To: design team
Subject: kick-off, tracked disinfection spraying robot

A start-up that disinfects livestock sheds, market halls and bus yards wants its crews out of the mist. It needs a battery-driven, radio-controlled tracked robot that carries disinfectant in and sprays walls, ceilings and vehicles. Plan for 30 a year. The first five must be with crews this season, and their remarks will bring changes.

Targets:
- Carry 50 L and spray it at 4 bar for at least 10 minutes a fill, reaching 2 m upward and to both sides.
- Run 3 hours on a charge and reach 6 km/h on the level. The customer's chargers are 48 V. Fresh batteries go in on site, without tools.
- With a full load: climb 1 in 8 ramps, turn on the spot on dry paving, cross 40 mm sills, and hold on a 25 degree bank with the power off.
- At most 1,100 mm long, 750 wide and 700 high, for sheds, gates and the van. Under 350 kg full, the limit of the loading ramps.
- Work outdoors, in rain, mud and a mist of diluted quaternary ammonium disinfectant, with daily washing. Electrics to IP67.
- Be driven from 50 m away, out of sight and in the dark.
- Stop when the signal is lost or when a bystander wants it stopped. It must not drive while it charges, and crews must be able to push it when its drives are off.
- The spraying unit lifts off, so that the base can carry other equipment later.
- The customer's fittings are G2 at the filler, G1/2 at the drain and G1/4 at the spray heads.

Our shop machines, prints, cuts, folds and welds. Our suppliers cast, forge, mould, extrude, spin, grind, cut gears, coat metal and make circuit boards.

## Design

**1. What each track must push and hold**

I allow 240 kg for the dry robot, so it works at 290 kg, or 2,845 N. The belt pulls at a radius of 103 mm. I take rolling drag as 12% of the weight and friction on dry paving as 0.8. Each drive wheel then needs:
- 1 in 8 ramp: (353 + 341) N / 2 × 0.103 m = 36 N m.
- Turn on the spot: 0.8 × 2,845 × 0.738 / 4 / 0.53 × 0.103 = 82 N m, plus 18 for rolling, about 100 N m for some seconds.
- Holding at 25 degrees: 1,202 N / 2 × 0.103 m = 62 N m.

For bumps, I let one idler's outer rim carry twice a side's weight, 2.8 kN.

**2. Where 50 L can go**

A tank inside the hull would sit lowest. But the hull encloses only 851 × 340 × 187 mm, or 54 L. Liquid and battery packs alone take 64 L. A bigger hull within the limits could hold both, but its tank would not lift off with the spraying unit. So the tank stands on top, and the hull between the tracks keeps drives and electrics. Four M8 bolts and one plug free it.

**3. Two motors that do not fit end to end**

Motors in line with the wheels need no bevel gears. Each is 150 mm long and its brake 40, so two take 380 mm of the 340 inside. Even at the width limit, 15 mm would remain for each gearbox. The motors therefore lie lengthwise and drive through 15:1 right-angle gearboxes.
- Each motor gives 3.2 N m: 3.2 × 15 × 0.9 = 43 N m at the wheel, against 36 on the ramp.
- Its controller is limited to 8.9 N m, which gives 120 N m, the gearbox's rating, against 100 in the turn.
- A spring-applied 6 N m brake on the motor's tail faces 62 / 15 = 4.1 N m.
- At 179 rpm the belt runs at 7 km/h.

The wheel's shaft has its own two 6206 bearings in a flanged housing, so belt pull stays out of the gearbox. At 120 N m the hub's key carries 8 kN on 20 × 3 mm, 133 MPa. Twelve steel sleeves in the drive wheel push the belt's lugs.

**4. Keeping the belt on and the load shared**

Four fixed road-roller axles would be simpler, but a stone under one would take the load off its neighbour. Instead, each side's two axles share a rocker that swings 10 degrees either way between stops. It has no springs, so jolts reach the hull.

To tension the belt I could slide the idler, but that joint would carry the 2.8 kN bump load beside a sealed wall. The top rollers see only about 1.1 kN (1.16 kN of belt pull × 0.93 for the bend over them at their highest). So they ride on a slider in a 70 × 40 × 3 mm post, lifted by an M12 jack screw: 45 mm down to fit the belt, 15 mm up to take up stretch.

The idler turns on a fixed spindle of 420 steel, hardened where the seal runs. The bump load bends its 30 mm section with 2,845 N × 103 mm / 2,651 mm³ = 111 MPa, before belt pull.

**5. A hull that stays dry**

A cast or moulded hull would need tooling before the first robot and again after the crews' remarks. A welded hull of 304 plate needs none and stands washing. Floor, front and nose are one folded 5 mm strip. The sides are 10 mm, because wheels and frames bolt to them, and they also cool the motor controllers.
- The track frame's screws end in blind 20 mm pads welded inside.
- Housing and spindle flanges have O-rings outside their screws.
- The lid's 3 mm foam gasket is squeezed to 2 mm against a steel stop by 16 screws.
- A membrane vent evens out pressure.

**6. From tank to wall**

A moulded tank is lighter but also waits for a mould, so the tank is 2 mm 304 sheet. The liquid room is 690 × 336 × 221 mm, 51.2 L. The dip pipe leaves 0.7 L, and baffles and pipes take a little more. A bulkhead parts off a pump bay, which drains through its floor.

Three bought brass heads with four outlets each stand on the roof and are turned by hand. They pass 3 × 1.3 = 3.9 L/min at 4 bar, matched to a 4 L/min diaphragm pump.

**7. Power, stopping and leads**

- Two 48 V, 47.5 Ah packs hold 4,560 Wh. At a mean draw of 1,100 W that is 4.1 hours, or 3.3 at 80% discharge.
- The packs slide in through a rear hatch with four star knobs. Their guide pins find holes in the rack before the plugs reach floating sockets. Foam pads on the hatch press them home.
- A 12 V battery, charged from the packs, feeds control, lamps and pump.
- The stop button, a contact in the charge socket and the brake-release key switch lie in series with the contactor and the brakes. The stop therefore needs no software.
- The key switch lifts the brakes with the drives cut, for pushing. It needs the isolator on and charge in the 12 V battery. A flat battery locks the robot until charged packs go in: their converter can give 12.6 × 15 = 189 W, and the brakes take 24 W. The flat battery holds the voltage down at first, so how soon the brakes lift is to be tested. On a 25 degree bank the slope's 1,202 N far exceeds the 341 N of drag, so before release a sprung hand switch, on a lead long enough to hold while pushing, must be put in series with the key's feed to the brakes. Let go, it sets them, and the drives stay cut.
- Camera, infrared lamp and work lamps face forward. Control is on 2.4 GHz and video on 5.8 GHz.
- Lamp and camera leads leave through glands in the nose. No lead is tied to the lid. Both hoses stay in the pump bay.

**8. Making 30 a year**

- Hull, frames and tank: mostly laser-cut 304, folded where needed and TIG welded. Threads and bores that must line up are cut after welding.
- Housings, hubs, axles and threaded pipe fittings: turned 304. Shafts and spindles: turned 420, hardened and ground where seals run.
- Drive wheels and idlers: turned 6061, anodised. A steel drum would weigh nearly three times as much.
- Twelve rollers: turned acetal on stainless bearings.
- Sliders and pivot lugs: milled from flat bar.
- Camera hood: printed in PA12. Gaskets: cut from EPDM foam.
- Bought: belts, motors, gearboxes, brakes, batteries, controllers, radio, lamps, pump, nozzles, bearings, seals and fasteners. The control board is our own layout.

**9. Assembly and service**

1. Weld the hull; ream and tap it.
2. Lower the gear motors through the deck and slide them forward.
3. Fit drive housings, drive wheels, spindles, idlers and track frames.
4. Fit battery rack, controllers, 12 V battery, switchgear and tray, then panel, lamps and camera. Close the lid.
5. Slide in the packs and close the hatch.
6. Lay on each belt with its slider down and drive wheel off; refit the wheel and tension.
7. Set the finished tank on its four supports, bolt it and plug it in.

The pump comes out at the rear once the tank's cover is off. The lid opens only with the tank off, and a motor comes out only after the electrics above and behind it and the battery rack.

**10. Check against the brief**

- 50 L: not yet assured. On level ground about 0.1 L is to spare on paper, but a tank 0.5 mm low loses 690 × 336 × 0.5 mm, or 0.12 L. Its walls must grow by 3 mm before release, which adds 0.7 L; measure the first tank.
- 10 minutes at 4 bar: met for time, 50 / 4 = 12.5; the pressure at the heads is to be tested.
- Reach of 2 m: to be tested.
- 3 hours: 3.3 by calculation; to be tested.
- 6 km/h: met, 7.
- Packs changed without tools: met, with hand knobs and plugs that mate as the packs slide in.
- 48 V chargers: the nominal voltage matches, the rest is open. Question to the buyer: are they made for 48 V lithium-ion packs, do they keep to the charge input's 10 A, and which plug do they have?
- 1 in 8 ramp: met, 36 of 43 N m.
- Turn on the spot: within the 120 N m peak but over twice the rating, so only for seconds. Motor heating is to be tested.
- 40 mm sills: clearance met, 48 mm under the hull; climbing them is to be tested.
- 25 degree hold: met, 4.1 of 6 N m.
- Size: met, 982 × 680 × 622 mm over treads, axle ends and nozzles.
- 350 kg: 290 estimated; to be weighed.
- IP67 and resistance to the disinfectant: to be tested. Rain, mud and daily washing: likewise, with the crews' own washing gear, since IP67 covers immersion but not jets.
- 50 m by radio, in the dark: to be tested. Out of sight: forward only, as nothing shows the crew what lies behind. A rear camera and lamp, not in the model yet, must be added before release.
- Charging lock: met by the circuit. Stop button: its circuit does the job, but the only button is on the tank's rear, where a bystander ahead cannot reach it. The tank's front needs a second one, in a sealed box and in the same loop, before release. Stop on lost signal: to be tested.
- Pushing: the key lifts the brakes, but rolling drag alone is 341 N with a full load, and the gearboxes add to it; to be tested. One person cannot keep that up, and draining the tank only brings it to 0.12 × 2,354 = 283 N. Question to the buyer: how many can push, and how far?
- Lift-off unit: met. The stop buttons go with it, so other equipment must close the stop loop at its own plug. That could leave the base without a stop button, and the hull has no room for one within reach. So before release the plug's drawing must demand stop buttons at front and rear, in the same loop, on whatever equipment uses it. The model does not yet have this demand or the sprung hand switch of section 7.
- G2, G1/2 and G1/4: met.
- First five this season: no piece waits for a mould or die. Delivery of the bought drives and belts, and of the battery packs, which are cased to order, is to be confirmed.

design.py (build123d, millimetres) builds the pieces and their assembly, and ends with product, the parts list, where each made piece names the folder of its shop programs. Its other words: bodies: what moves as one, the first standing still; joins: how the copies of a body hold; joints: a tree, each at 0 in the pose drawn; stops: copies that meet at the end of a range; couples: gears, screws, belts and cables; followers: pushed along until they touch; rolls: how it runs on the floor; cables: drawn only; order: each copy with the way it comes from, and how far; show: about six seconds of the product at work; along: threaded on before the wire is fixed; bends: pressed aside as the other moves; carries: the load of its use; yearly: how many are made in a year; spec: the ratings, loads, sizes and flows of such a product; drives: what moves each axis; tools: tool points with their payload; tolerances: datums, sizes and fits that matter, by piece. Part 1 of 4:

FILE: design.py
"""Tracked disinfection spraying robot. The lamps look toward -x; the left track lies at -y."""

import math

from build123d import *


LEFT, RIGHT = SIDES = (-1, 1)
SIDE_NAMES = {LEFT: "left", RIGHT: "right"}
# Sizes named ..._OUT and ..._IN are measured from the robot's centre plane.

# Threads
PITCH = {3: 0.5, 4: 0.7, 5: 0.8, 6: 1, 8: 1.25, 10: 1.5, 12: 1.75}
CLEAR = {3: 3.4, 4: 4.5, 5: 5.5, 6: 6.6, 8: 9, 10: 11}
CORE = {3: 2.5, 4: 3.3, 5: 4.2, 6: 5, 8: 6.8, 10: 8.5}
SINK = 2.24  # an ISO 10642 head, in diameters
FINE = 1.5  # pitch of glands, sockets and switches
G14, G38, G12, G2 = (13.16, 1.337), (16.66, 1.337), (20.96, 1.814), (59.61, 2.309)  # ISO 228 pipe threads: diameter, pitch
PILOT_PLAY, SIDE_PLAY = 0.06, 0.5  # of a pilot in a turned seat, and in the hull's laser-cut one
EDGE_BREAK = 0.3  # on cut edges that a hand meets: small plates are tumbled, lid, hatch and rear wall chamfered on the mill, the rest brushed
GASKET_T, GASKET_GAP, GASKET_PLAY = 3, 2, 0.5  # closed-cell EPDM foam, the steel stops that squeeze it by a third, and its play round them
BONDED_SEALS = {5: (10, 1), 6: (11, 1), 8: (14, 1), 10: (16, 1.5)}  # diameter, thickness: under each screw that goes through a sealed wall

# Track
TRACK_OUT, TRACK_W, TRACK_BASE, TREAD_H, TRACK_PITCHES = 265, 138, 9, 13, 41
CORD_DEPTH = 3.2  # the cords lie so far below the running face
FRONT_BOW, REAR_BOW = 1900, 1300  # the stiff belt bows outward between the wheels
LUG_OFFSET, LUG_W, LUG_H, LUG_ROOT, LUG_TIP = 25, 16, 16, 36, 18
RUN_Z = TRACK_BASE + TREAD_H
WHEEL_D, WHEEL_W, RIM_W, WHEEL_X = 200, 120, 15, 369
WHEEL_Z = RUN_Z + WHEEL_D / 2
WHEEL_IN = TRACK_OUT - WHEEL_W / 2

# Hull
HULL_END, HULL_BOTTOM, DECK_Z, HULL_IN = 432, 48, 248, 170
SIDE_T, TUB_T, TUB_R, DECK_T, PLATE_T = 10, 5, 8, 8, 6
HULL_OUT, FLOOR_Z, REAR_X = HULL_IN + SIDE_T, HULL_BOTTOM + TUB_T, HULL_END - DECK_T
KNEE_Z, NOSE_ANGLE, NOSE_L = 211, 27, 40
NOSE = Plane((-HULL_END, 0, KNEE_Z), x_dir=(0, -1, 0), z_dir=Vector(-1, 0, 0).rotate(Axis.Y, NOSE_ANGLE))  # its y runs up the slope
NOSE_TOP = NOSE.from_local_coords((0, NOSE_L, 0))
DECK_FRONT = NOSE.from_local_coords((0, NOSE_L, -TUB_T)).X
FRONT_WALL = Plane((-HULL_END, 0, 0), x_dir=(0, -1, 0), z_dir=(-1, 0, 0))
GLAND_Y, GLAND_UP, GLAND_D = (-88, -50, 50, 88), 21, 12
GLAND_SEATS = [NOSE.location * Pos(-y, GLAND_UP) for y in GLAND_Y]
BUZZER_Z, BUZZER_D = 118, 56
OPENING_X, OPENING_OUT = (-383, 276), 148
LID_X, LID_OUT, LID_T = (-412, 303), 185, 8
LID_Z, LID_STOP_EDGE = DECK_Z + GASKET_GAP, 5.5
LID_BOLT_X, LID_BOLT_OUT = (-396, -259, -122, -6, 166, 289), 159  # clear of the frame pads and their seams, behind which it is wet
LID_BOLTS = [(x, s * LID_BOLT_OUT) for s in SIDES for x in LID_BOLT_X] + [(x, s * LID_BOLT_OUT / 3) for s in SIDES for x in (LID_BOLT_X[0], LID_BOLT_X[-1])]
CHEEK_IN, CHEEK_FRONT, EYE, EYE_D = 133, -461, (-437, 254), 20
CHEEK_SEAT, CHEEK_THROAT = -396, 296  # behind the rail, the cheek reaches over the lid and under the tank
RAIL_BOLT_X, RAIL_BOLT_Z, RAIL_BOTTOM, EAR_R = (-426, 447), 283, 290, 15
RAIL_SHIM = 1  # chosen to suit the two weldments
VENT_AT = (200, 215)  # right side

# The hull's rear: switch panel and battery hatch
LUG_X, LUG_STOP_H, REAR_EYE = (325, 478), 8, (458, 314)
PANEL_FRONT, PANEL_TOP, PANEL_Z, PANEL_WAY_X, PANEL_WAY_OUT = 330, 321, 283, (340, 415), 125
ISOLATOR_Y, CHARGE_Y, RELEASE_Y, BODY_SOCKET_Y, ANTENNA_Y = -92, -12, 28, 70, (-45, 106)
ISOLATOR_D, ISOLATOR_BOLTS, CHARGE_D, BODY_SOCKET_D, ANTENNA_D, BUTTON_D = 46, 48, 24, 20, 10, 22
PANEL_THREADS = [(CHARGE_Y, CHARGE_D), (RELEASE_Y, BUTTON_D), (BODY_SOCKET_Y, BODY_SOCKET_D), *[(y, ANTENNA_D) for y in ANTENNA_Y]]
WHIP_OUT, WHIP_TOP = 38, 535
HATCH_OPEN_OUT, HATCH_OPEN_Z, HATCH_OUT, HATCH_Z, HATCH_T = 141, (66, 220), 172, (52, 234), 8
HATCH_GASKET_T, HATCH_GASKET_W, HATCH_GAP = 6, 11, 4  # the rim and both pads bow the hatch by 0.3 of these 2 of squeeze
PACK_PAD, PACK_PAD_Z, PACK_PAD_GAP = (110, 50, 20), 182, 14  # the pads press the packs home over 3 of error either way
HATCH_KNOBS = [(s * 161, z) for s in SIDES for z in (86, 200)]
KNOB_BOSS_D, KNOB_BOSS_COLLAR, KNOB_STUD_L = 8, 12, 20

# Front equipment
LAMP_Y, LAMP_Z, LAMP_FRONT, LAMP_W, LAMP_H, LAMP_DEPTH, LENS_T = 88, 167, -472, 84, 62, 37, 4
LAMP_BOLT_X, LAMP_BOLTS, LAMP_TAB_L, LAMP_TAB_W = -450, (-8, 8), 29, 38  # two screws keep each lamp aimed
HOOD_FRONT, HOOD_L, HOOD_W, HOOD_H, HOOD_Z, HOOD_WALL = -484, 56, 72, 42, 235, 5
CAMERA_SIZE, CAMERA_SETBACK = (41, 61, 31), 10
CAMERA_BOLTS = [(-455, s * 24) for s in SIDES]
SHELF_X, SHELF_W, EAR_T = (-468, -426), 66, 3
IR_FRONT, IR_Z, IR_SIZE, IR_L, IR_BOLT_X = -488, 197, 24, 38, -466

# Inside the hull
LEDGE_X, LEDGE_Z, LEDGE_W, LEDGE_IN, TRAY_BOLT_OUT = (-360, -135), 186, 36, 128, 137
TRAY_X, TRAY_OUT, TRAY_T = (-380, -108), 146, 4
TRAY_Z = LEDGE_Z + PLATE_T + TRAY_T
TRAY_BOLTS = [(x, s * TRAY_BOLT_OUT) for s in SIDES for x in LEDGE_X]
FOOT_T, FOOT_L = 4, 10  # the screw ears of the bought electrics
CASE_SIZE, CONTROLLER_H, MODULE_H = (120, 90), 40, 30
CONTROLLER_AT, COMBINER_AT, CONVERTER_AT = (-23, 112), (-184, -72), (-184, 72)  # the controllers give their heat to the hull's sides
RADIO_SIZE, VIDEO_AT, RECEIVER_AT = (54, 36, 18), (-318, -102), (-318, 102)
BOARD_SIZE, BOARD_T, BOARD_AT, BOARD_LIFT = (90, 130), 1.6, (-318, 0), 5
BOARD_HOLES = [(a * 40, b * 60) for a in SIDES for b in SIDES]
PLUGS = {"supply": (35, -42), "body": (35, -13), "left brake": (35, 12), "right brake": (35, 27), "contactor": (35, 42), "panel": (16, 28),
         "left lamp": (-36, -40), "camera": (-36, -20), "buzzer": (-36, 0), "infrared": (-36, 20), "right lamp": (-36, 40),
         "video": (-20, -57), "receiver": (-20, 57), "left controller": (8, -57), "right controller": (8, 57), "pack sense": (22, 57)}  # on the board
TRAY_BUSH, TRAY_BUSH_D = (-205, 0), 30
PACK_SIZE, PACK_Y, PACK_HEADROOM = (350, 135, 150), 70.5, 2.5
RACK_T, RACK_R, RACK_OUT, RACK_LIP, RACK_END = 4, 4, 143.5, 28, 420
BAR_W, BAR_H, BAR_L, BAR_X, BAR_BOLT_OUT = 20, 10, 260, (115, 260), 90
RACK_Z = FLOOR_Z + BAR_H
PACK_Z, PACK_FRONT = RACK_Z + RACK_T, HULL_END + HATCH_GAP - PACK_PAD_GAP - PACK_SIZE[0]
RACK_TOP = PACK_Z + PACK_SIZE[2] + PACK_HEADROOM + RACK_T
RACK_BOLTS = [(x, s * BAR_BOLT_OUT) for x in BAR_X for s in SIDES]
GUIDE_X, GUIDE_H, GUIDE_TABS, GUIDE_TAB_L = (100, 416), 25, (150, 370), 30
CABLE_SHELF_X, CABLE_SHELF_OUT, CABLE_SHELF_T, DRIVER_HOLE = (100, 350), 132, 2, 14
CABLE_SHELF_Z = RACK_TOP + CABLE_SHELF_T
PACK_SOCKET_Z, PACK_SOCKET_WINDOW, PACK_SOCKET_BOLTS = 185, (38, 18), 58
PACK_PIN_D, PACK_PIN_L, PACK_PIN_Z, PACK_PIN_PLAY = 14, 28, 150, 0.8  # the tapered pin finds its hole before the plug its socket
SMALL_SIZE, SMALL_X = (70, 150, 68), -25
BATTERY_STOP = (100, 15)
STRAP_W, STRAP_FOOT, STRAP_STUD_OUT = 110, 32, 98
STRAP_Z = FLOOR_Z + SMALL_SIZE[2] + GASKET_GAP + RACK_T
STRAP_STUDS = [(SMALL_X + a * 35, s * STRAP_STUD_OUT) for a in SIDES for s in SIDES]
GEAR_L = 80  # the switchgear on the strap
FUSES_Y, MINUS_Y, CONTACTOR_Y, RESISTOR_Y = 46, 11, -26, -60
GEAR_BOLTS = [(SMALL_X + a * (GEAR_L + FOOT_L) / 2, y) for y in (FUSES_Y, MINUS_Y, CONTACTOR_Y, RESISTOR_Y) for a in SIDES]
CASE_HOLES = [(a * (CASE_SIZE[0] + FOOT_L) / 2, b * 38) for a in SIDES for b in SIDES]
CONTROLLER_BOLTS, CONTROLLER_TAP = [(CONTROLLER_AT[0] + u, CONTROLLER_AT[1] + v) for u, v in CASE_HOLES], (5.5, 7)  # thread, drilled
RADIO_HOLES = [(a * (RADIO_SIZE[0] + FOOT_L) / 2, 0) for a in SIDES]
DEVICE_BOLTS = [(x + u, y + v) for x, y in (COMBINER_AT, CONVERTER_AT) for u, v in CASE_HOLES] + [(x + u, y + v) for x, y in (VIDEO_AT, RECEIVER_AT) for u, v in RADIO_HOLES]
BOARD_BOLTS = [(BOARD_AT[0] + u, BOARD_AT[1] + v) for u, v in BOARD_HOLES]

# Track drive
RATIO, MOTOR_OUT, MOTOR_FACE = 15, 66, 85
MOTOR_FLANGE, MOTOR_PILOT, MOTOR_PCD, MOTOR_SHAFT, MOTOR_L, BRAKE_L = 110, 95, 130, 19, 150, 40
DRIVE_BEARING, DRIVE_SEAL = (30, 62, 16), (40, 62, 7)  # 6206; lip seal DIN 3760
INNER_RING_D, RING_EDGE, SPACER_D = 40, 1, 38
HOUSING_PILOT, HOUSING_PILOT_L, HOUSING_FLANGE, HOUSING_FLANGE_T, HOUSING_D, HOUSING_L, HOUSING_PCD = 72, 14, 122, 12, 78, 66, 96
BEARING_SPAN = 40
SHAFT_IN, SHAFT_END_D, HUB_IN = 110, 25, 248
KEY_W, KEY_H, KEY_DEPTH = 8, 7, 4  # DIN 6885 A
INNER_KEY, OUTER_KEY = (136, 40), (264.5, 28)
END_SINK = SINK * 8
HUB_D, HUB_L, HUB_BOSS, HUB_FLANGE_T, HUB_PILOT_L, END_WASHER_D, END_WASHER_T = 84, 30, 50, 14, 3, 40, 7
# Drive wheel
RECESS_D, WEB_T, DRUM_D, RING_T = 116, 14, 140, 12
HUB_PCD, HUB_PHASE = 66, 45
RIM_BOLTS, RIM_PCD, RIM_HOLE, WHEEL_TURN, SLEEVE_D = 12, 176, 8.5, 5.5, 18
SLEEVE_L = WHEEL_W - 2 * RIM_W

# Idler
MIDDLE_RIM_W, GROOVE_D, IDLER_RECESS_D, IDLER_RECESS_DEPTH = 22, 160, 120, 40
IDLER_BEARING, IDLER_SEAL = DRIVE_BEARING, DRIVE_SEAL
IDLER_SEAT_Z, SPACER_L = 9, 29  # the belt's middle lies between the bearings
SPINDLE_FLANGE, SPINDLE_FLANGE_T, SPINDLE_PILOT, SPINDLE_PCD = 96, 10, 40, 68
SPINDLE_ROOT_R = 0.8
IDLER_CAP_D, IDLER_CAP_T, IDLER_CAP_SPIGOT, IDLER_CAP_PCD = 96, 5, 2, 84

# Track frame and tensioner
POST_X, POST_SIZE, POST_WALL, POST_R, POST_Z = 80, (70, 40), 3, 6, (142, 296)
ARM_Z, ARM_H = 179, 53
ARM_XS = (POST_X - POST_SIZE[0] / 2 - PLATE_T, POST_X + POST_SIZE[0] / 2)
POST_PLATES = ((POST_SIZE[1] / 2, ARM_Z), (POST_SIZE[1] / 2, POST_Z[1] - ARM_H), (-POST_SIZE[1] / 2 - PLATE_T, POST_Z[1] - ARM_H))  # out from the post's middle, height
FLANGE_SIZE, FLANGE_T, FLANGE_Z = (148, 70), 10, 209
FLANGE_BOLTS = [(a * 60, b * 20) for a in SIDES for b in SIDES]
FLANGE_DOWELS, DOWEL_D = [(a * 60, 0) for a in SIDES], 8
PAD_T, PAD_TAP, PAD_DOWEL_ROOM = 20, (12, 14.5), 3  # thread, drilled
ARM_L = TRACK_OUT + POST_SIZE[1] / 2 - HULL_OUT - FLANGE_T
POST_FOOT_T, POST_DRAIN, POST_DRAIN_D = 15, (19, 0), 12
POST_FOOT_Z = POST_Z[0] - POST_FOOT_T
TOP_Z, SLIDER_BOTTOM, SLIDER_TOP, SLIDER_PLAY, SLIDER_BEVEL, SLIDER_EDGE = 358, 187, 376, 2, 12, 2.5
SLIDER_SIZE = tuple(v - 2 * POST_WALL - SLIDER_PLAY for v in POST_SIZE)
SEAM_GROOVE = (8, 1.5)  # clears the tube's inner seam
JACK_D, JACK_L, JACK_X, JACK_NUT_H = 12, 100, 140, 6  # behind the post
JACK_BLOCK_Z, JACK_BLOCK_T, JACK_BLOCK_R, JACK_EAR_Z, JACK_EAR_H, JACK_EAR_T = 272, 20, 13, 346, 20, 20
TENSION_RANGE = (POST_Z[0] - SLIDER_BOTTOM, 15)  # gives 38 of slack to fit the belt, and takes up 10

# Bogie and rollers
ROLLER_D, ROLLER_W, ROLLER_EDGE, ROLLER_RECESS, ROLLER_WEB = 90, 30, 6, 2, 2
ROLLER_BEARING = (20, 42, 12)  # 6004
AXLE_D, ROAD_SHOULDER, TOP_SHOULDER, AXLE_SEAT_L, WELD_PLAY = 25, 45, 36, 30, 0.2
PIVOT_X, PIVOT_Z, BOGIE_SWING = 52, 105, 10
ROLLER_SINK = 0.4  # into the rubber, under the robot's weight
ROAD_HALF, ROAD_Z = 126, RUN_Z + ROLLER_D / 2 - ROLLER_SINK
BOGIE_GAP, BOGIE_TOP, BOGIE_TOP_HALF, BOGIE_ARCH, BOGIE_ARCH_HALF, BOGIE_END_R = 46, 161, 116, 86, 58, 22
PIN_D, PIN_HEAD_D, PIN_HEAD_T, PIN_PCD = 20, 48, 4, 36
BUSH_D, BUSH_FLANGE_D, BUSH_FLANGE_T, BUSH_L = 24, 30, 2, 13  # a side's weight on one row of rollers presses their edges with 24 MPa
LUG_T, LUG_R, LUG_CORNER, BOSS_D, BOSS_T = 28, 22, 6.5, 30, 6.5
STOP_D, STOP_ARM, STOP_RISE, FORK_TOP, FORK_BACK = 16, 50, 10, 41, 22  # twice a side's weight on one axle bends the fork with 85 MPa
FORK_JAWS = [STOP_RISE * math.cos(math.radians(BOGIE_SWING)) + s * (STOP_ARM * math.sin(math.radians(BOGIE_SWING)) + STOP_D / 2) for s in SIDES]

# Tank
TANK_X, TANK_OUT, TANK_Z, SKIN, SKIN_R = (-413, 409), 170, (325, 550), 2, 2.5
ROOF_Z = TANK_Z[1]
BULKHEAD_X, BAFFLE_X = 281, (-176, 57)  # the bulkhead's rear face, and the baffles
REAR_FRAME_T, REAR_FRAME_W, SILL_H, COVER_LIP, COVER_PLAY = 5, 20, 6, 17, 1
COVER_X = TANK_X[1] + 2  # the rear frame stands out of the skin for its seam, and the cover's bends clear the skin's edge
COVER_BOTTOM, COVER_BOLTS = 335, [(s * 158, z) for s in SIDES for z in (350, 440, 530)]
NOZZLES = [(-382, 0), (15, -138), (15, 138)]
NOZZLE_TURNS = [-120, 25, -48]
NOZZLE_BOSS_D, NOZZLE_NECK_D, NOZZLE_NECK_H, NOZZLE_THREAD_L, NOZZLE_BORE, NOZZLE_NUT_H = 22, 16, 8, 13, 7, 17
PIPE_D, PIPE_WALL, PIPE_Z, PIPE_ENTRY, PIPE_HOLE = 12, 1.5, 514, 6, 12.2
CROSS_SIZE = (30, 20)
FILLER_X, FILLER_BORE, FILLER_SPIGOT, FILLER_H, CAP_AF, CAP_H, CAP_DEPTH = -58, 50, 56, 42, 66, 31, 26
WELD_LIP = 3  # filler neck and drain flare out to their seams
CAP_SEAL_T, CAP_SEAL_GAP = 3, 2.6  # solid EPDM, and what a hand squeezes it to
DRAIN_X, DRAIN_Z, DRAIN_D, DRAIN_L, DRAIN_BORE, DRAIN_SPIGOT = -361, 341, 22, 34, 13, 16
BEACON_X, BEACON_PCD = 272, 94
BEACON_CABLE_X, BEACON_BUSH_D = 296, 16
SOCKET_D, SOCKET_FLANGE, SOCKET_FLANGE_T, SOCKET_L, SOCKET_BORE = 22, 27, 6, 30, 9
PUMP_X, PUMP_Z, BARB_D, HOSE_D, PORT_OUT, BARB_L = 321, 352, 10, 16, 35, 22
SUCTION_Y, LEVEL_Y, STRAINER_D, STRAINER_CAP_D, STRAINER_CAP_L = -106, 125, 34, 38, 26
SOCKETS = [(SUCTION_Y, PUMP_Z), (0, PIPE_Z), (LEVEL_Y, PUMP_Z)]
PUMP_STUDS = [(s * 42, z) for s in SIDES for z in (405, 475)]
JUNCTION_AT, JUNCTION_STUDS = (-105, 455), [(-105, 455 + a * 36) for a in SIDES]
TANK_GLAND, STOP_AT = (BODY_SOCKET_Y, 400), (25, 495)  # in the rear cover
BAY_DRAINS, BAY_DRAIN_D = [(x, s * 70) for x in (292, 392) for s in SIDES], 14
DIP_LEGS, DIP_R, DIP_ANGLE, DIP_GAP = (30, 37), 36, 35, 3  # the legs as bent; the mouth's height over the floor


# Sketch and feature helpers

def polar(pcd, count, phase=0):
    """Points evenly spaced on a pitch circle."""
    angles = [math.radians(phase + k * 360 / count) for k in range(count)]
    return [(pcd / 2 * math.cos(a), pcd / 2 * math.sin(a)) for a in angles]


def outline(corners):
    """A face through corners (x, y) or (x, y, radius)."""
    with BuildSketch(mode=Mode.PRIVATE) as sketch:
        Polygon(*[c[:2] for c in corners], align=None)
        for x, y, radius in (c for c in corners if len(c) == 3):
            fillet(sketch.vertices().sort_by_distance((x, y, 0))[0], radius)
    return sketch.sketch_local.face()


def frame(xs, ys, radius=0):
    """The corners of a rectangle."""
    return [(x, y, radius) if radius else (x, y) for x, y in ((xs[0], ys[0]), (xs[1], ys[0]), (xs[1], ys[1]), (xs[0], ys[1]))]


def both(half):
    return (-half, half)


def section(corners):
    """The half section of a round piece through corners (r, z) or (r, z, chamfer)."""
    points = []
    for before, corner, after in zip([corners[-1], *corners], corners, [*corners[1:], corners[0]]):
        here = Vector(*corner[:2])
        points += [here + (Vector(*c[:2]) - here).normalized() * corner[2] for c in (before, after)] if len(corner) == 3 else [here]
    return Face(Wire.make_polygon([(p.X, 0, p.Y) for p in points]))


def folded(corners, t, r):
    """The section of a bent strip whose one face runs through corners; the metal lies to their left."""
    points = [Vector(*c) for c in corners]
    normals = [(b - a).normalized().rotate(Axis.Z, 90) for a, b in zip(points, points[1:])]
    near, far = [], []
    for point, a, b in zip(points, [normals[0], *normals], [*normals, normals[-1]]):
        other, turn = point + (a + b) * (t / (1 + a.dot(b))), a.cross(b).Z
        radii = [(), ()] if abs(turn) < 1e-6 else [(r + t,), (r,)] if turn > 0 else [(r,), (r + t,)]
        near.append((point.X, point.Y, *radii[0]))
        far.append((other.X, other.Y, *radii[1]))
    return outline(near + far[::-1])


def pad(corners, depth, plane=Plane.XY, mode=Mode.ADD):
    """Extrudes an outline from a plane."""
    face = corners if isinstance(corners, Face) else outline(corners)
    extrude(plane.location * face, depth, dir=plane.z_dir, mode=mode)


def block(xs, ys, zs, radius=0, mode=Mode.ADD):
    pad(frame(xs, ys, radius), zs[1] - zs[0], Plane.XY.offset(zs[0]), mode)


def rod(d, start, end, mode=Mode.ADD):
    way = Vector(end) - Vector(start)
    add(Solid.make_cylinder(d / 2, way.length, Plane(start, z_dir=way)), mode=mode)


def drill(points, d):
    """Through holes along z."""
    with Locations(*points):
        Hole(d / 2)


def drill_point(d):
    return d / 2 / math.tan(math.radians(59))


def drilled_hole(d, depth):
    return Solid.revolve(section([(0, 0), (d / 2, 0), (d / 2, -depth), (0, -depth - drill_point(d))]), 360, Axis.Z)


def tapped(places, d, depth, drilled):
    """Blind threads that run down from each place."""
    core = CORE[d]
    hole = Solid.revolve(section([(0, 0), (d / 2, 0), (d / 2, -depth), (core / 2, -depth), (core / 2, -drilled), (0, -drilled - drill_point(core))]), 360, Axis.Z)
    add([place * hole for place in places], mode=Mode.SUBTRACT)


def prism(af, sides, z0, z1, mode=Mode.ADD):
    """A hexagon or octagon by its size across flats."""
    pad(polar(af / math.cos(math.pi / sides), sides, 0 if sides == 6 else 180 / sides), z1 - z0, Plane.XY.offset(z0), mode)


def ring(bore, d, z0, z1, chamfer=None):
    edge = (chamfer,) if chamfer else ()
    revolve(section([(bore / 2, z0, *edge), (d / 2, z0, *edge), (d / 2, z1, *edge), (bore / 2, z1, *edge)]), Axis.Z)


def cut_edges(part, t):
    """The outline of a sheet piece, on both of its faces."""
    skin = [face for face in part.faces() if face.area > t / 2 * face.outer_wire().length]
    edges = [edge for face in skin for edge in face.outer_wire().edges()]
    return [edge for edge in edges if sum(edge.is_same(other) for other in edges) == 1]


def hexagon_head(af, z0, z1):
    """A hexagon with its corners turned off."""
    prism(af, 6, z0, z1)
    r, rise = af * 0.6, af * 0.08
    for z, way in ((z0, 1), (z1, -1)):
        revolve(section([(af / 2 - 0.05, z), (r, z), (r, z + way * rise)]), Axis.Z, mode=Mode.SUBTRACT)


# Hull: a weldment of AISI 304

TUB_CORNERS = [(NOSE_TOP.X, NOSE_TOP.Z), (-HULL_END, KNEE_Z), (-HULL_END, HULL_BOTTOM), (REAR_X, HULL_BOTTOM)]
DRIVE_AT, IDLER_AT = (-WHEEL_X, WHEEL_Z), (WHEEL_X, WHEEL_Z)
HOUSING_HOLES, SPINDLE_HOLES = polar(HOUSING_PCD, 6, 30), polar(SPINDLE_PCD, 4, 45)
ISOLATOR_HOLES = [(a * ISOLATOR_BOLTS / 2, b * ISOLATOR_BOLTS / 2) for a in SIDES for b in SIDES]


def around(centre, points):
    return [(centre[0] + u, centre[1] + v) for u, v in points]


def make_hull_tub():
    """Nose, front wall and floor in one strip."""
    with BuildPart() as tub:
        pad(folded(TUB_CORNERS, TUB_T, TUB_R), 2 * HULL_IN, Plane.XZ.offset(-HULL_IN))
        for seat in [*GLAND_SEATS, FRONT_WALL.location * Pos(0, BUZZER_Z)]:
            rod(GLAND_D, seat.position, (seat * Pos(0, 0, -TUB_T)).position, Mode.SUBTRACT)
    return tub.part


def make_rear_wall():  # flat for the hatch's gasket; its top is the switch panel
    with BuildPart() as wall:
        block(both(HULL_OUT), (HULL_BOTTOM, DECK_Z), (0, DECK_T))
        block(both(CHEEK_IN), (DECK_Z, PANEL_TOP), (0, DECK_T))
        block(both(HATCH_OPEN_OUT), HATCH_OPEN_Z, (0, DECK_T), 3, Mode.SUBTRACT)
        drill(HATCH_KNOBS, KNOB_BOSS_D + WELD_PLAY)
        drill([(ISOLATOR_Y, PANEL_Z)], ISOLATOR_D + 1)
        drill(around((ISOLATOR_Y, PANEL_Z), ISOLATOR_HOLES), 5)
        for y, d in PANEL_THREADS:
            drill([(y, PANEL_Z)], d)
    return wall.part


def make_panel_hood():  # with the rear lugs, it closes the room behind the switch panel
    with BuildPart() as hood:
        pad(folded([(REAR_X, PANEL_TOP), (PANEL_FRONT, PANEL_TOP), (PANEL_FRONT, DECK_Z)], TUB_T, TUB_R), 2 * CHEEK_IN, Plane.XZ.offset(-CHEEK_IN))
    return hood.part


def side_plate(outboard, edge):
    """outboard: +1 or -1, the way along z to the face whose edge is broken."""
    bend = TUB_R + TUB_T
    nose_x = -HULL_END + (DECK_Z - KNEE_Z) * math.tan(math.radians(NOSE_ANGLE))
    with BuildPart() as side:
        pad([(nose_x, DECK_Z), *[(*c, bend) for c in TUB_CORNERS[1:3]], TUB_CORNERS[3], (REAR_X, DECK_Z)], SIDE_T)
        drill([DRIVE_AT], HOUSING_PILOT + SIDE_PLAY)
        drill(around(DRIVE_AT, HOUSING_HOLES), CLEAR[8])
        drill([IDLER_AT], SPINDLE_PILOT + SIDE_PLAY)
        drill(around(IDLER_AT, SPINDLE_HOLES), 10)
        drill(around((POST_X, FLANGE_Z), FLANGE_BOLTS), CLEAR[10])
        drill(around((POST_X, FLANGE_Z), FLANGE_DOWELS), DOWEL_D)
        if edge:
            chamfer(side.faces().sort_by(Axis((0, 0, 0), (0, 0, outboard)))[-1].outer_wire().edges(), edge)
    return side.part


def make_left_side(edge=EDGE_BREAK):  # with blind threads for the motor controller
    plain = side_plate(1, edge)
    with BuildPart() as side:
        add(plain)
        tapped([Pos(x, z) * Rot(180, 0, 0) for x, z in CONTROLLER_BOLTS], 4, *CONTROLLER_TAP)
    return side.part


def make_right_side(edge=EDGE_BREAK):  # with blind threads for the motor controller, and a thread for the vent
    plain = side_plate(-1, edge)
    with BuildPart() as side:
        add(plain)
        tapped([Pos(x, z, SIDE_T) for x, z in CONTROLLER_BOLTS], 4, *CONTROLLER_TAP)
        drill([VENT_AT], GLAND_D)
    return side.part


def make_frame_pad():
    """Welded tight inside the hull's side, under the deck: its blind threads take the track frame's screws"""
    with BuildPart() as frame_pad:
        block(both(FLANGE_SIZE[0] / 2), both(DECK_Z - DECK_T - FLANGE_Z), (-PAD_T, 0), 4)
        tapped([Pos(x, y) for x, y in FLANGE_BOLTS], 10, *PAD_TAP)
        add([Pos(x, y) * drilled_hole(DOWEL_D, PAD_DOWEL_ROOM) for x, y in FLANGE_DOWELS], mode=Mode.SUBTRACT)
    return frame_pad.part


def make_knob_boss():
    """The hatch hangs on its M6 stud, and stops on its collar at z = 0"""
    r, collar, wall = KNOB_BOSS_D / 2, KNOB_BOSS_COLLAR / 2, -HATCH_GAP - DECK_T
    with BuildPart() as boss:
        revolve(section([(0, KNOB_STUD_L), (3, KNOB_STUD_L, 0.8), (3, 0), (collar, 0, 0.5), (collar, -HATCH_GAP), (r, -HATCH_GAP), (r, wall, 0.5), (0, wall)]), Axis.Z)
    return boss.part


def make_deck_frame():
    with BuildPart() as deck:
        block((DECK_FRONT, REAR_X), both(HULL_IN), (0, DECK_T))
        block(OPENING_X, both(OPENING_OUT), (0, DECK_T), 8, Mode.SUBTRACT)
        block(PANEL_WAY_X, both(PANEL_WAY_OUT), (0, DECK_T), 8, Mode.SUBTRACT)
        drill(LID_BOLTS, 6)
    return deck.part


def make_cheek():
    """Guards the lamps and has a lifting eye. The tank stands on its top, and the rail is bolted to its side."""
    bend, top, front = TUB_R + TUB_T, TANK_Z[0], RAIL_BOLT_X[0] - EAR_R
    with BuildPart() as cheek:
        pad([(-HULL_END, HULL_BOTTOM + bend), (-HULL_END, KNEE_Z, bend), (NOSE_TOP.X, NOSE_TOP.Z), (NOSE_TOP.X, CHEEK_THROAT, 6),
             (CHEEK_SEAT, CHEEK_THROAT + CHEEK_SEAT - NOSE_TOP.X, 4), (CHEEK_SEAT, top, 2), (front, top, 12),
             (front, RAIL_BOLT_Z + 3, 6), (CHEEK_FRONT, 266, 20), (CHEEK_FRONT, 104, 30), (-440, HULL_BOTTOM + bend)], PLATE_T)
        drill([EYE], EYE_D)
        drill([(RAIL_BOLT_X[0], RAIL_BOLT_Z)], CLEAR[8])
    return cheek.part


def make_rear_lug():  # the tank stands on it, against its step, with the bolt holes in line; it has a lifting eye
    (front, rear), seat, step = LUG_X, TANK_Z[0], COVER_X + 0.5
    with BuildPart() as lug:
        pad([(front, DECK_Z), (HULL_END, DECK_Z), (RAIL_BOLT_X[1] + EAR_R, RAIL_BOLT_Z - EAR_R, 20), (rear, REAR_EYE[1] - EYE_D, 30), (rear, seat + LUG_STOP_H, 18),
             (step, seat + LUG_STOP_H, 3), (step, seat), (front, seat, 5)], PLATE_T)
        drill([REAR_EYE], EYE_D)
        drill([(RAIL_BOLT_X[1], RAIL_BOLT_Z)], CLEAR[8])
    return lug.part


def make_ledge():  # carries the electrics tray
    with BuildPart() as ledge:
        pad([(-LEDGE_W / 2, 0), (LEDGE_W / 2, 0), (LEDGE_W / 2, HULL_IN - LEDGE_IN, 5), (-LEDGE_W / 2, HULL_IN - LEDGE_IN, 5)], PLATE_T)
        drill([(0, HULL_IN - TRAY_BOLT_OUT)], 6)
    return ledge.part


def make_rack_bar():
    with BuildPart() as bar:
        block(both(BAR_W / 2), both(BAR_L / 2), (0, BAR_H))
        drill([(0, s * BAR_BOLT_OUT) for s in SIDES], 5)
    return bar.part


def make_lamp_tab():
    with BuildPart() as tab:
        pad([(0, -LAMP_TAB_W / 2), (0, LAMP_TAB_W / 2), (-LAMP_TAB_L, LAMP_TAB_W / 2, 10), (-LAMP_TAB_L, -LAMP_TAB_W / 2, 10)], TUB_T)
        drill([(LAMP_BOLT_X + HULL_END, y) for y in LAMP_BOLTS], CLEAR[5])
    return tab.part


def make_camera_ear():
    """Two of them hold the infrared lamp between them and carry the camera's shelf."""
    top, low = HOOD_Z - TUB_T, IR_Z - IR_SIZE / 2 - 2
    slope_x = -HULL_END + (top - KNEE_Z) * math.tan(math.radians(NOSE_ANGLE))
    with BuildPart() as ear:
        pad([(-HULL_END, low), (-HULL_END, KNEE_Z, TUB_R + TUB_T), (slope_x, top), (-448, top), (-448, IR_Z + IR_SIZE / 2, 6),
             (IR_BOLT_X - 7, IR_Z + IR_SIZE / 2, 4), (IR_BOLT_X - 7, low, 4)], EAR_T)
        drill([(IR_BOLT_X, IR_Z)], CLEAR[4])
    return ear.part


def make_camera_shelf():
    with BuildPart() as shelf:
        block(SHELF_X, both(SHELF_W / 2), (0, TUB_T), 4)
        drill(CAMERA_BOLTS, CLEAR[4])
    return shelf.part


def make_camera_hood():
    """The camera slides in from behind, with its lead in the open slot"""
    inner_w, inner_h = HOOD_W - 2 * HOOD_WALL, HOOD_H - 2 * HOOD_WALL
    with BuildPart() as hood:
        pad(frame(both(HOOD_W / 2), (0, HOOD_H), 4), HOOD_L, Plane.YZ)
        chamfer(hood.faces().sort_by(Axis.X)[0].edges(), 1)
        block((0, HOOD_L), both(inner_w / 2), (HOOD_WALL, HOOD_WALL + inner_h), mode=Mode.SUBTRACT)
        for x, y in CAMERA_BOLTS:
            rod(CLEAR[4], (x - HOOD_FRONT, y, 0), (x - HOOD_FRONT, y, HOOD_WALL), Mode.SUBTRACT)
        block((HOOD_L - 17, HOOD_L), (-HOOD_W / 2, 0), (HOOD_H / 2 + 1, HOOD_H / 2 + 9), mode=Mode.SUBTRACT)
    return hood.part


def make_lid():
    with BuildPart() as lid:
        block(LID_X, both(LID_OUT), (0, LID_T), 14)
        drill(LID_BOLTS, CLEAR[6])
    return lid.part


def round_screws(points, margin):
    """The corners of a rectangle that stands margin beyond the outermost points."""
    return frame(*[(min(values) - margin, max(values) + margin) for values in zip(*points)], margin)


def make_lid_stop():  # the lid's screws clamp through it; the gasket lies round it
    with BuildPart() as stop:
        pad(round_screws(LID_BOLTS, LID_STOP_EDGE), GASKET_GAP)
        block(OPENING_X, both(OPENING_OUT), (0, GASKET_GAP), 8, Mode.SUBTRACT)
        drill(LID_BOLTS, CLEAR[6])
    return stop.part


def make_lid_gasket():
    with BuildPart() as gasket:
        block((LID_X[0] + 3, LID_X[1] - 1), both(HULL_OUT), (0, GASKET_T), 10)
        pad(round_screws(LID_BOLTS, LID_STOP_EDGE + GASKET_PLAY), GASKET_T, mode=Mode.SUBTRACT)
    return gasket.part


def make_battery_hatch():
    with BuildPart() as hatch:
        block(both(HATCH_OUT), HATCH_Z, (0, HATCH_T), 10)
        drill(HATCH_KNOBS, CLEAR[6] + 0.4)
    return hatch.part


def make_hatch_gasket():  # self-adhesive, on the hatch; the knobs' studs stand outside it
    corners = [(s * HATCH_OPEN_OUT, z) for s in SIDES for z in HATCH_OPEN_Z]
    with BuildPart() as gasket:
        pad(round_screws(corners, HATCH_GASKET_W), HATCH_GASKET_T)
        block(both(HATCH_OPEN_OUT), HATCH_OPEN_Z, (0, HATCH_GASKET_T), 3, Mode.SUBTRACT)
    return gasket.part


def make_pack_pad():  # self-adhesive, on the hatch
    w, h, t = PACK_PAD
    with BuildPart() as cushion:
        block(both(w / 2), both(h / 2), (0, t), 6)
    return cushion.part


RACK_HEAD_DEPTH, GUIDE_PLAY = 0.4, 0.4  # the packs slide over the screws' heads
RACK_SINK = SINK * 5 + 2 * RACK_HEAD_DEPTH


def make_battery_rack():
    relief = RACK_R + RACK_T + 2
    front = PACK_FRONT - RACK_T
    walls = [(-RACK_OUT + RACK_LIP, RACK_TOP), (-RACK_OUT, RACK_TOP), (-RACK_OUT, RACK_Z), (RACK_OUT, RACK_Z), (RACK_OUT, RACK_TOP), (RACK_OUT - RACK_LIP, RACK_TOP)]
    with BuildPart() as rack:
        pad(folded(walls, RACK_T, RACK_R), RACK_END - front - relief, Plane.YZ.offset(front + relief))
        pad(folded([(front, PACK_SOCKET_Z + 25), (front, RACK_Z), (front + 40, RACK_Z)], RACK_T, RACK_R), 2 * (RACK_OUT - relief), Plane.XZ.offset(relief - RACK_OUT))
        for s in SIDES:
            w, h = PACK_SOCKET_WINDOW
            pad(frame((s * PACK_Y - w / 2, s * PACK_Y + w / 2), (PACK_SOCKET_Z - h / 2, PACK_SOCKET_Z + h / 2), 2), RACK_T, Plane.YZ.offset(front), Mode.SUBTRACT)
            rod(PACK_PIN_D + PACK_PIN_PLAY, (front, s * PACK_Y, PACK_PIN_Z), (PACK_FRONT, s * PACK_Y, PACK_PIN_Z), Mode.SUBTRACT)
        for y, z in PACK_SOCKET_HOLES:
            rod(4, (front, y, z), (PACK_FRONT, y, z), Mode.SUBTRACT)
        with Locations(*[(x, y, PACK_Z) for x, y in RACK_BOLTS]):
            CounterSinkHole(CLEAR[5] / 2, RACK_SINK / 2, RACK_T, 90)
        for x in GUIDE_TABS:
            block([x + u for u in both((GUIDE_TAB_L + GUIDE_PLAY) / 2)], both((RACK_T + GUIDE_PLAY) / 2), (RACK_Z, PACK_Z), mode=Mode.SUBTRACT)
    return rack.part


def make_pack_guide():  # parts the two packs; its tabs are welded from under the rack
    front, rear = GUIDE_X
    with BuildPart() as guide:
        pad([(front, 0), (rear, 0), (rear, GUIDE_H / 2, 4), (rear - 2 * GUIDE_H, GUIDE_H, 20), (front, GUIDE_H, 5)], RACK_T)
        for x in GUIDE_TABS:
            block([x + u for u in both(GUIDE_TAB_L / 2)], (1 - RACK_T, 0), (0, RACK_T))
    return guide.part


def make_cable_shelf():  # keeps the panel's leads off the sliding packs; a driver reaches the rack's screws through it
    with BuildPart() as shelf:
        block(CABLE_SHELF_X, both(CABLE_SHELF_OUT), (0, CABLE_SHELF_T), 6)
        drill(RACK_BOLTS, DRIVER_HOLE)
    return shelf.part


PACK_SOCKET_HOLES = [(s * PACK_Y + a * PACK_SOCKET_BOLTS / 2, PACK_SOCKET_Z) for s in SIDES for a in SIDES]


def make_battery_strap():  # holds the small battery down and carries the switchgear
    leg, top = SMALL_SIZE[1] / 2 + 0.4, STRAP_Z - RACK_T
    corners = [(-leg - STRAP_FOOT, FLOOR_Z), (-leg, FLOOR_Z), (-leg, top), (leg, top), (leg, FLOOR_Z), (leg + STRAP_FOOT, FLOOR_Z)]
    with BuildPart() as strap:
        pad(folded(corners, RACK_T, RACK_R), STRAP_W, Plane.YZ.offset(SMALL_X - STRAP_W / 2))
        drill(STRAP_STUDS, CLEAR[6])
        drill(GEAR_BOLTS, 4)
    return strap.part


def make_battery_pad():  # self-adhesive foam between the small battery and its strap
    with BuildPart() as cushion:
        block(both(SMALL_SIZE[0] / 2 - 5), both(SMALL_SIZE[1] / 2 - 10), (0, GASKET_T), 5)
    return cushion.part


def make_battery_stop():  # one stands before the small battery and one behind it
    half, height = BATTERY_STOP[0] / 2, BATTERY_STOP[1]
    with BuildPart() as stop:
        pad([(-half, 0), (half, 0), (half, height, 5), (-half, height, 5)], TUB_T)
    return stop.part


def make_electrics_tray():
    with BuildPart() as tray:
        block(TRAY_X, both(TRAY_OUT), (0, TRAY_T), 6)
        drill(TRAY_BOLTS, CLEAR[6])
        drill(DEVICE_BOLTS, 4)
        drill(BOARD_BOLTS, 3)
        drill([TRAY_BUSH], TRAY_BUSH_D)
    return tray.part


def make_control_board():
    with BuildPart() as board:
        block(both(BOARD_SIZE[0] / 2), both(BOARD_SIZE[1] / 2), (0, BOARD_T))
        drill(BOARD_HOLES, 3.2)
    return board.part


# Track drive. Round pieces lie along z, which points outboard.

O_RING_CORD, O_RING_DEPTH, O_RING_GROOVE_W = 2.5, 1.9, 3.4  # squeezed by 24%
HOUSING_O_RING, SPINDLE_O_RING, CAP_O_RING = 108, 82, 66  # those on the hull lie outside their flange's screws


def sealed_pilot(d, length, o_ring):
    """Corners of a pilot, and of the O-ring's groove in the flange round it."""
    r, inner = (d - PILOT_PLAY) / 2, o_ring / 2
    return [(r, -length, 0.6), (r, 0), (inner, 0), (inner, O_RING_DEPTH), (inner + O_RING_GROOVE_W, O_RING_DEPTH), (inner + O_RING_GROOVE_W, 0)]


def make_bearing_housing():
    seat, width = (DRIVE_BEARING[1] - 0.02) / 2, DRIVE_BEARING[2]
    with BuildPart() as housing:
        revolve(section([*sealed_pilot(HOUSING_PILOT, HOUSING_PILOT_L, HOUSING_O_RING), (HOUSING_FLANGE / 2, 0, 0.5), (HOUSING_FLANGE / 2, HOUSING_FLANGE_T, 1),
                         (HOUSING_D / 2, HOUSING_FLANGE_T), (HOUSING_D / 2, HOUSING_L, 1), (seat, HOUSING_L, 1), (seat, BEARING_SPAN), (seat - 3, BEARING_SPAN),
                         (seat - 3, width), (seat, width), (seat, -HOUSING_PILOT_L, 1)]), Axis.Z)
        drill(HOUSING_HOLES, CLEAR[8])
    return housing.part


DRIVE_CLIP, ROLLER_CLIP = (28.6, 38, 1.5, 1.6), (19, 26, 1.2, 1.3)  # DIN 471: groove diameter, outside, thickness, groove width
END_PLAY = 0.2
SHAFT_STEP, SHAFT_COLLAR, SHAFT_OUT = HULL_IN + 1, HULL_OUT + BEARING_SPAN + DRIVE_BEARING[2], HUB_IN + HUB_L + HUB_PILOT_L - 1
SHAFT_GROOVE = (HULL_OUT - END_PLAY - DRIVE_CLIP[3], HULL_OUT - END_PLAY)
SHAFT_TAP = (18, 23)  # thread, drilled
KEY_SEATS = [(*INNER_KEY, SHAFT_END_D), (*OUTER_KEY, DRIVE_BEARING[0])]


def make_drive_shaft(stock=0):  # z counts from the robot's centre plane; the seal's land is hardened, and ground with the journal
    end, r, land, root = SHAFT_END_D / 2 - 0.015, DRIVE_BEARING[0] / 2 + stock, DRIVE_SEAL[0] / 2 + stock, DRIVE_CLIP[0] / 2
    hub = DRIVE_BEARING[0] / 2 - 0.015
    with BuildPart() as shaft:
        revolve(section([(0, SHAFT_IN), (end, SHAFT_IN, 1), (end, SHAFT_STEP), (r, SHAFT_STEP, 1 + stock), (r, SHAFT_GROOVE[0]), (root, SHAFT_GROOVE[0]),
                         (root, SHAFT_GROOVE[1]), (r, SHAFT_GROOVE[1]), (r, SHAFT_COLLAR), (land, SHAFT_COLLAR, 1.5 + stock), (land, HUB_IN, 0.5 + stock),
                         (hub, HUB_IN), (hub, SHAFT_OUT, 1), (0, SHAFT_OUT)]), Axis.Z)
        for middle, length, d in KEY_SEATS:
            with BuildSketch(Plane((d / 2 - KEY_DEPTH, 0, middle), x_dir=(0, 0, 1), z_dir=(1, 0, 0))):
                SlotOverall(length, KEY_W)
            extrude(amount=KEY_H, mode=Mode.SUBTRACT)
        tapped([Pos(0, 0, SHAFT_OUT)], 8, *SHAFT_TAP)
    return shaft.part


def bearing_spacer(length):  # between two inner rings, so that no pressing goes through the balls
    with BuildPart() as spacer:
        ring(DRIVE_BEARING[0] + 0.2, SPACER_D, 0, length, 0.4)
    return spacer.part


DRIVE_SPACER_L = BEARING_SPAN - DRIVE_BEARING[2]


def make_drive_spacer():
    return bearing_spacer(DRIVE_SPACER_L)


HUB_HOLES, HUB_KEYWAY = polar(HUB_PCD, 4, HUB_PHASE), DRIVE_BEARING[0] / 2 + 3.3


def make_wheel_hub():
    bore, top, pilot = DRIVE_BEARING[0] / 2, HUB_L + HUB_PILOT_L, (HUB_BOSS - PILOT_PLAY) / 2
    with BuildPart() as hub:
        revolve(section([(bore, 0, 0.5), (HUB_BOSS / 2, 0, 1), (HUB_BOSS / 2, HUB_L - HUB_FLANGE_T), (HUB_D / 2, HUB_L - HUB_FLANGE_T, 1), (HUB_D / 2, HUB_L, 1),
                         (pilot, HUB_L), (pilot, top, 0.5), (bore, top, 0.5)]), Axis.Z)
        block((0, HUB_KEYWAY), both(KEY_W / 2), (0, top), mode=Mode.SUBTRACT)
        drill(HUB_HOLES, 8)
    return hub.part


def make_end_washer():
    sink = END_SINK / 2
    with BuildPart() as washer:
        revolve(section([(CLEAR[8] / 2, 0), (END_WASHER_D / 2, 0, 0.5), (END_WASHER_D / 2, END_WASHER_T, 1), (sink, END_WASHER_T),
                         (CLEAR[8] / 2, END_WASHER_T - sink + CLEAR[8] / 2)]), Axis.Z)
    return washer.part


RIM_HOLES, WEB_Z, RING_Z = polar(RIM_PCD, RIM_BOLTS), HUB_IN + HUB_L - WHEEL_IN, RIM_W - RING_T
WHEEL_POCKET = HUB_PILOT_L + END_WASHER_T + 1  # centres the wheel on the hub

def make_drive_wheel():
    hollow, drum = RECESS_D / 2, DRUM_D / 2 - 0.05
    with BuildPart() as wheel:
        revolve(section([(hollow, RING_Z, 1), (drum, RING_Z, 1), (drum, WHEEL_W - RIM_W), (WHEEL_D / 2, WHEEL_W - RIM_W, 1), (WHEEL_D / 2, WHEEL_W, 1),
                         (hollow, WHEEL_W, 1), (hollow, WEB_Z + WEB_T), (0, WEB_Z + WEB_T), (0, WEB_Z + WHEEL_POCKET), (HUB_BOSS / 2, WEB_Z + WHEEL_POCKET),
                         (HUB_BOSS / 2, WEB_Z, 0.5), (hollow, WEB_Z)]), Axis.Z)
        drill(RIM_HOLES, RIM_HOLE)
        drill(HUB_HOLES, CLEAR[8])
    return wheel.part


def make_wheel_ring():
    with BuildPart() as wheel_ring:
        ring(DRUM_D, WHEEL_D, 0, RING_T, 1)
        drill(RIM_HOLES, RIM_HOLE)
    return wheel_ring.part


def make_drive_sleeve():  # the belt's lugs bear on it
    with BuildPart() as sleeve:
        revolve(section([(CLEAR[8] / 2, 0), (SLEEVE_D / 2, 0, 0.5), (SLEEVE_D / 2, SLEEVE_L, 0.5), (CLEAR[8] / 2, SLEEVE_L)]), Axis.Z)
    return sleeve.part


# Idler

IDLER_GROOVES = [(RIM_W, (WHEEL_W - MIDDLE_RIM_W) / 2), ((WHEEL_W + MIDDLE_RIM_W) / 2, WHEEL_W - RIM_W)]
IDLER_FLOOR = WHEEL_W - IDLER_RECESS_DEPTH
IDLER_WEB = (IDLER_SEAT_Z + IDLER_BEARING[2], IDLER_SEAT_Z + IDLER_BEARING[2] + SPACER_L)
IDLER_CAP_HOLES, IDLER_CAP_TAP = polar(IDLER_CAP_PCD, 3, 180), (10, 14)


def make_idler():
    r, seat = WHEEL_D / 2, (IDLER_BEARING[1] - 0.02) / 2  # N7
    grooves = [corner for a, b in IDLER_GROOVES for corner in ((r, a, 1), (GROOVE_D / 2, a), (GROOVE_D / 2, b), (r, b, 1))]
    with BuildPart() as idler:
        revolve(section([(seat, 0, 1), (r, 0, 1), *grooves, (r, WHEEL_W, 1), (IDLER_RECESS_D / 2, WHEEL_W, 1), (IDLER_RECESS_D / 2, IDLER_FLOOR), (seat, IDLER_FLOOR, 1),
                         (seat, IDLER_WEB[1]), (seat - 3, IDLER_WEB[1]), (seat - 3, IDLER_WEB[0]), (seat, IDLER_WEB[0])]), Axis.Z)
        tapped([Pos(x, y, IDLER_FLOOR) for x, y in IDLER_CAP_HOLES], 5, *IDLER_CAP_TAP)
    return idler.part


SPINDLE_SHOULDER = WHEEL_IN - HULL_OUT + IDLER_SEAT_Z
SPINDLE_CLAMP = SPINDLE_SHOULDER + 2 * IDLER_BEARING[2] + SPACER_L
SPINDLE_END = SPINDLE_CLAMP - 1


def make_idler_spindle(stock=0):  # the seal's land is hardened and ground
    land, r = IDLER_SEAL[0] / 2 + stock, IDLER_BEARING[0] / 2
    with BuildPart() as spindle:
        revolve(section([(0, -SIDE_T), *sealed_pilot(SPINDLE_PILOT, SIDE_T, SPINDLE_O_RING), (SPINDLE_FLANGE / 2, 0, 0.5), (SPINDLE_FLANGE / 2, SPINDLE_FLANGE_T, 1),
                         (land, SPINDLE_FLANGE_T, 2 - stock), (land, SPINDLE_SHOULDER, 1.5 + stock), (r, SPINDLE_SHOULDER), (r, SPINDLE_END, 1), (0, SPINDLE_END)]), Axis.Z)
        fillet(spindle.edges().filter_by(GeomType.CIRCLE).sort_by_distance((r, 0, SPINDLE_SHOULDER))[0], SPINDLE_ROOT_R)
        drill(SPINDLE_HOLES, CLEAR[10])
        tapped([Pos(0, 0, SPINDLE_END)], 8, *SHAFT_TAP)
    return spindle.part


def make_idler_spacer():
    return bearing_spacer(SPACER_L)


def make_idler_cap():
    with BuildPart() as cap:
        revolve(section([(0, -IDLER_CAP_SPIGOT), *sealed_pilot(IDLER_BEARING[1] - 0.04, IDLER_CAP_SPIGOT, CAP_O_RING), (IDLER_CAP_D / 2, 0),
                         (IDLER_CAP_D / 2, IDLER_CAP_T, 1), (0, IDLER_CAP_T)]), Axis.Z)
        drill(IDLER_CAP_HOLES, CLEAR[5])
    return cap.part


# Track frame, tensioner and bogie

def make_frame_flange():
    with BuildPart() as flange:
        block(both(FLANGE_SIZE[0] / 2), both(FLANGE_SIZE[1] / 2), (0, FLANGE_T), 6)
        drill(FLANGE_BOLTS, CLEAR[10])
        drill(FLANGE_DOWELS, DOWEL_D)
    return flange.part


def make_frame_arm():
    with BuildPart() as arm:
        block(both(ARM_L / 2), (0, ARM_H), (0, PLATE_T))
    return arm.part


def make_post_plate():
    """Closes the arms round the post, and stiffens the post's mouth."""
    with BuildPart() as plate:
        block(both(POST_SIZE[0] / 2 + PLATE_T), (0, ARM_H), (0, PLATE_T), 1)
    return plate.part


def make_post():
    (w, h), length = POST_SIZE, POST_Z[1] - POST_Z[0]
    with BuildPart() as post:
        block(both(w / 2), both(h / 2), (0, length), POST_R)
        block(both(w / 2 - POST_WALL), both(h / 2 - POST_WALL), (0, length), POST_R - POST_WALL, Mode.SUBTRACT)
    return post.part


def make_post_foot():  # its hole drains the post
    w, h = POST_SIZE
    with BuildPart() as foot:
        block(both(w / 2 + 2), both(h / 2 - 1), (0, POST_FOOT_T), 5)
        drill([POST_DRAIN], POST_DRAIN_D)
    return foot.part


def make_jack_block():  # welded to the post's rear and to both upper plates; its thread carries the jack screw
    back, half = POST_X + POST_SIZE[0] / 2 - JACK_X, POST_SIZE[1] / 2
    with BuildPart() as jack_block:
        pad([(back, -half), (back + 2 * PLATE_T, -half, 5), (JACK_BLOCK_R, -JACK_BLOCK_R, 10), (JACK_BLOCK_R, JACK_BLOCK_R, 10), (back + 2 * PLATE_T, half, 5), (back, half)], JACK_BLOCK_T)
        drill([(0, 0)], JACK_D)
    return jack_block.part


def make_jack_ear():  # welded to the slider's rear; the jack screw's tip bears under it
    back = POST_X + SLIDER_SIZE[0] / 2 - JACK_X
    with BuildPart() as ear:
        pad([(back, 0), (JACK_D, 0, 2), (JACK_D, JACK_EAR_H / 2, 4), (back, JACK_EAR_H)], JACK_EAR_T)
    return ear.part


def make_pivot_lug():  # its fork ends the bogie's swing
    top, tip, root, (low, high) = POST_FOOT_Z - PIVOT_Z, -STOP_ARM - 8, -STOP_ARM + 12, FORK_JAWS
    with BuildPart() as lug:
        pad([(LUG_R, top, 1), (-FORK_BACK, top, LUG_CORNER), (-FORK_BACK, FORK_TOP, 6), (tip, FORK_TOP, 3), (tip, high, 1), (root, high, LUG_CORNER),
             (root, low, LUG_CORNER), (tip, low, 1), (tip, -LUG_R, 3), (LUG_R, -LUG_R, LUG_R - 2)], LUG_T)
        drill([(0, 0)], BUSH_D)
    return lug.part


SEAM_GROOVE_END = JACK_EAR_Z - SEAM_GROOVE[0] - TOP_Z


def make_slider():
    w, t = SLIDER_SIZE
    top, bottom = SLIDER_TOP - TOP_Z, SLIDER_BOTTOM - TOP_Z
    with BuildPart() as slider:
        block(both(w / 2), (bottom, top), both(t / 2))
        chamfer(slider.edges().filter_by(Axis.Y), SLIDER_EDGE)
        for s in SIDES:
            pad([(s * w / 2, top), (s * (w / 2 - SLIDER_BEVEL), top), (s * w / 2, top - SLIDER_BEVEL)], t, Plane.XY.offset(-t / 2), Mode.SUBTRACT)
        drill([(0, 0)], AXLE_D + WELD_PLAY)
        with BuildSketch(Plane.YZ.offset(w / 2)):
            SlotCenterPoint(((bottom + SEAM_GROOVE_END) / 2, 0), (SEAM_GROOVE_END, 0), SEAM_GROOVE[0])
        extrude(amount=-SEAM_GROOVE[1], mode=Mode.SUBTRACT)
    return slider.part


ROLLER_GROOVE = 2 * ROLLER_BEARING[2] + ROLLER_WEB + END_PLAY  # from the axle's shoulder


def roller_axle(shoulder):
    r, root, groove = ROLLER_BEARING[0] / 2, ROLLER_CLIP[0] / 2, shoulder + ROLLER_GROOVE
    end = [(AXLE_D / 2, shoulder, 0.5), (r, shoulder), (r, groove), (root, groove), (root, groove + ROLLER_CLIP[3]), (r, groove + ROLLER_CLIP[3]),
           (r, shoulder + AXLE_SEAT_L, 0.8), (0, shoulder + AXLE_SEAT_L)]
    revolve(section([(c[0], -c[1], *c[2:]) for c in end[::-1]] + end), Axis.Z)


def make_road_axle():
    with BuildPart() as axle:
        roller_axle(ROAD_SHOULDER)
    return axle.part


def make_top_axle():
    with BuildPart() as axle:
        roller_axle(TOP_SHOULDER)
    return axle.part


def make_roller():
    """The bearings sit tight enough for a warm day, and the web between them holds the roller sideways."""
    seat, web = (ROLLER_BEARING[1] - 0.2) / 2, both(ROLLER_WEB / 2)
    low, high = (ROLLER_W / 2 + z for z in web)
    with BuildPart() as roller:
        revolve(section([(seat, 0, 1), (ROLLER_D / 2, 0), (ROLLER_D / 2, ROLLER_W), (seat, ROLLER_W, 1), (seat, high), (18.5, high), (18.5, low), (seat, low)]), Axis.Z)
        fillet(roller.edges().filter_by(GeomType.CIRCLE).group_by(SortBy.RADIUS)[-1], ROLLER_EDGE)
    return roller.part


ROAD_AXLES = [(a * ROAD_HALF, ROAD_Z - PIVOT_Z) for a in SIDES]  # from the pivot
PIN_HOLES = polar(PIN_PCD, 2)


def tangent_point(point, centre, radius, way):
    """Where a line from point touches a circle."""
    ray = Vector(*point) - Vector(*centre)
    touch = Vector(*centre) + ray.normalized().rotate(Axis.Z, way * math.degrees(math.acos(radius / ray.length))) * radius
    return (touch.X, touch.Y)


def make_outer_bogie_plate():
    top, arch, axle = (BOGIE_TOP_HALF, BOGIE_TOP - PIVOT_Z), (BOGIE_ARCH_HALF, BOGIE_ARCH - PIVOT_Z), ROAD_AXLES[1]
    outer, inner = tangent_point(top, axle, BOGIE_END_R, -1), tangent_point(arch, axle, BOGIE_END_R, 1)
    with BuildPart() as plate:
        with BuildSketch():
            with BuildLine():
                Polyline((0, top[1]), top, outer)
                ThreePointArc(outer, (axle[0], axle[1] - BOGIE_END_R), inner)
                Polyline(inner, arch, (0, arch[1]))
                mirror(about=Plane.YZ)
            make_face()
        extrude(amount=PLATE_T, dir=(0, 0, 1))
        fillet(plate.edges().filter_by(Axis.Z).filter_by(lambda e: round(abs(e.center().X)) in (top[0], arch[0])), 3)
        drill(ROAD_AXLES, AXLE_D + WELD_PLAY)
    return plate.part
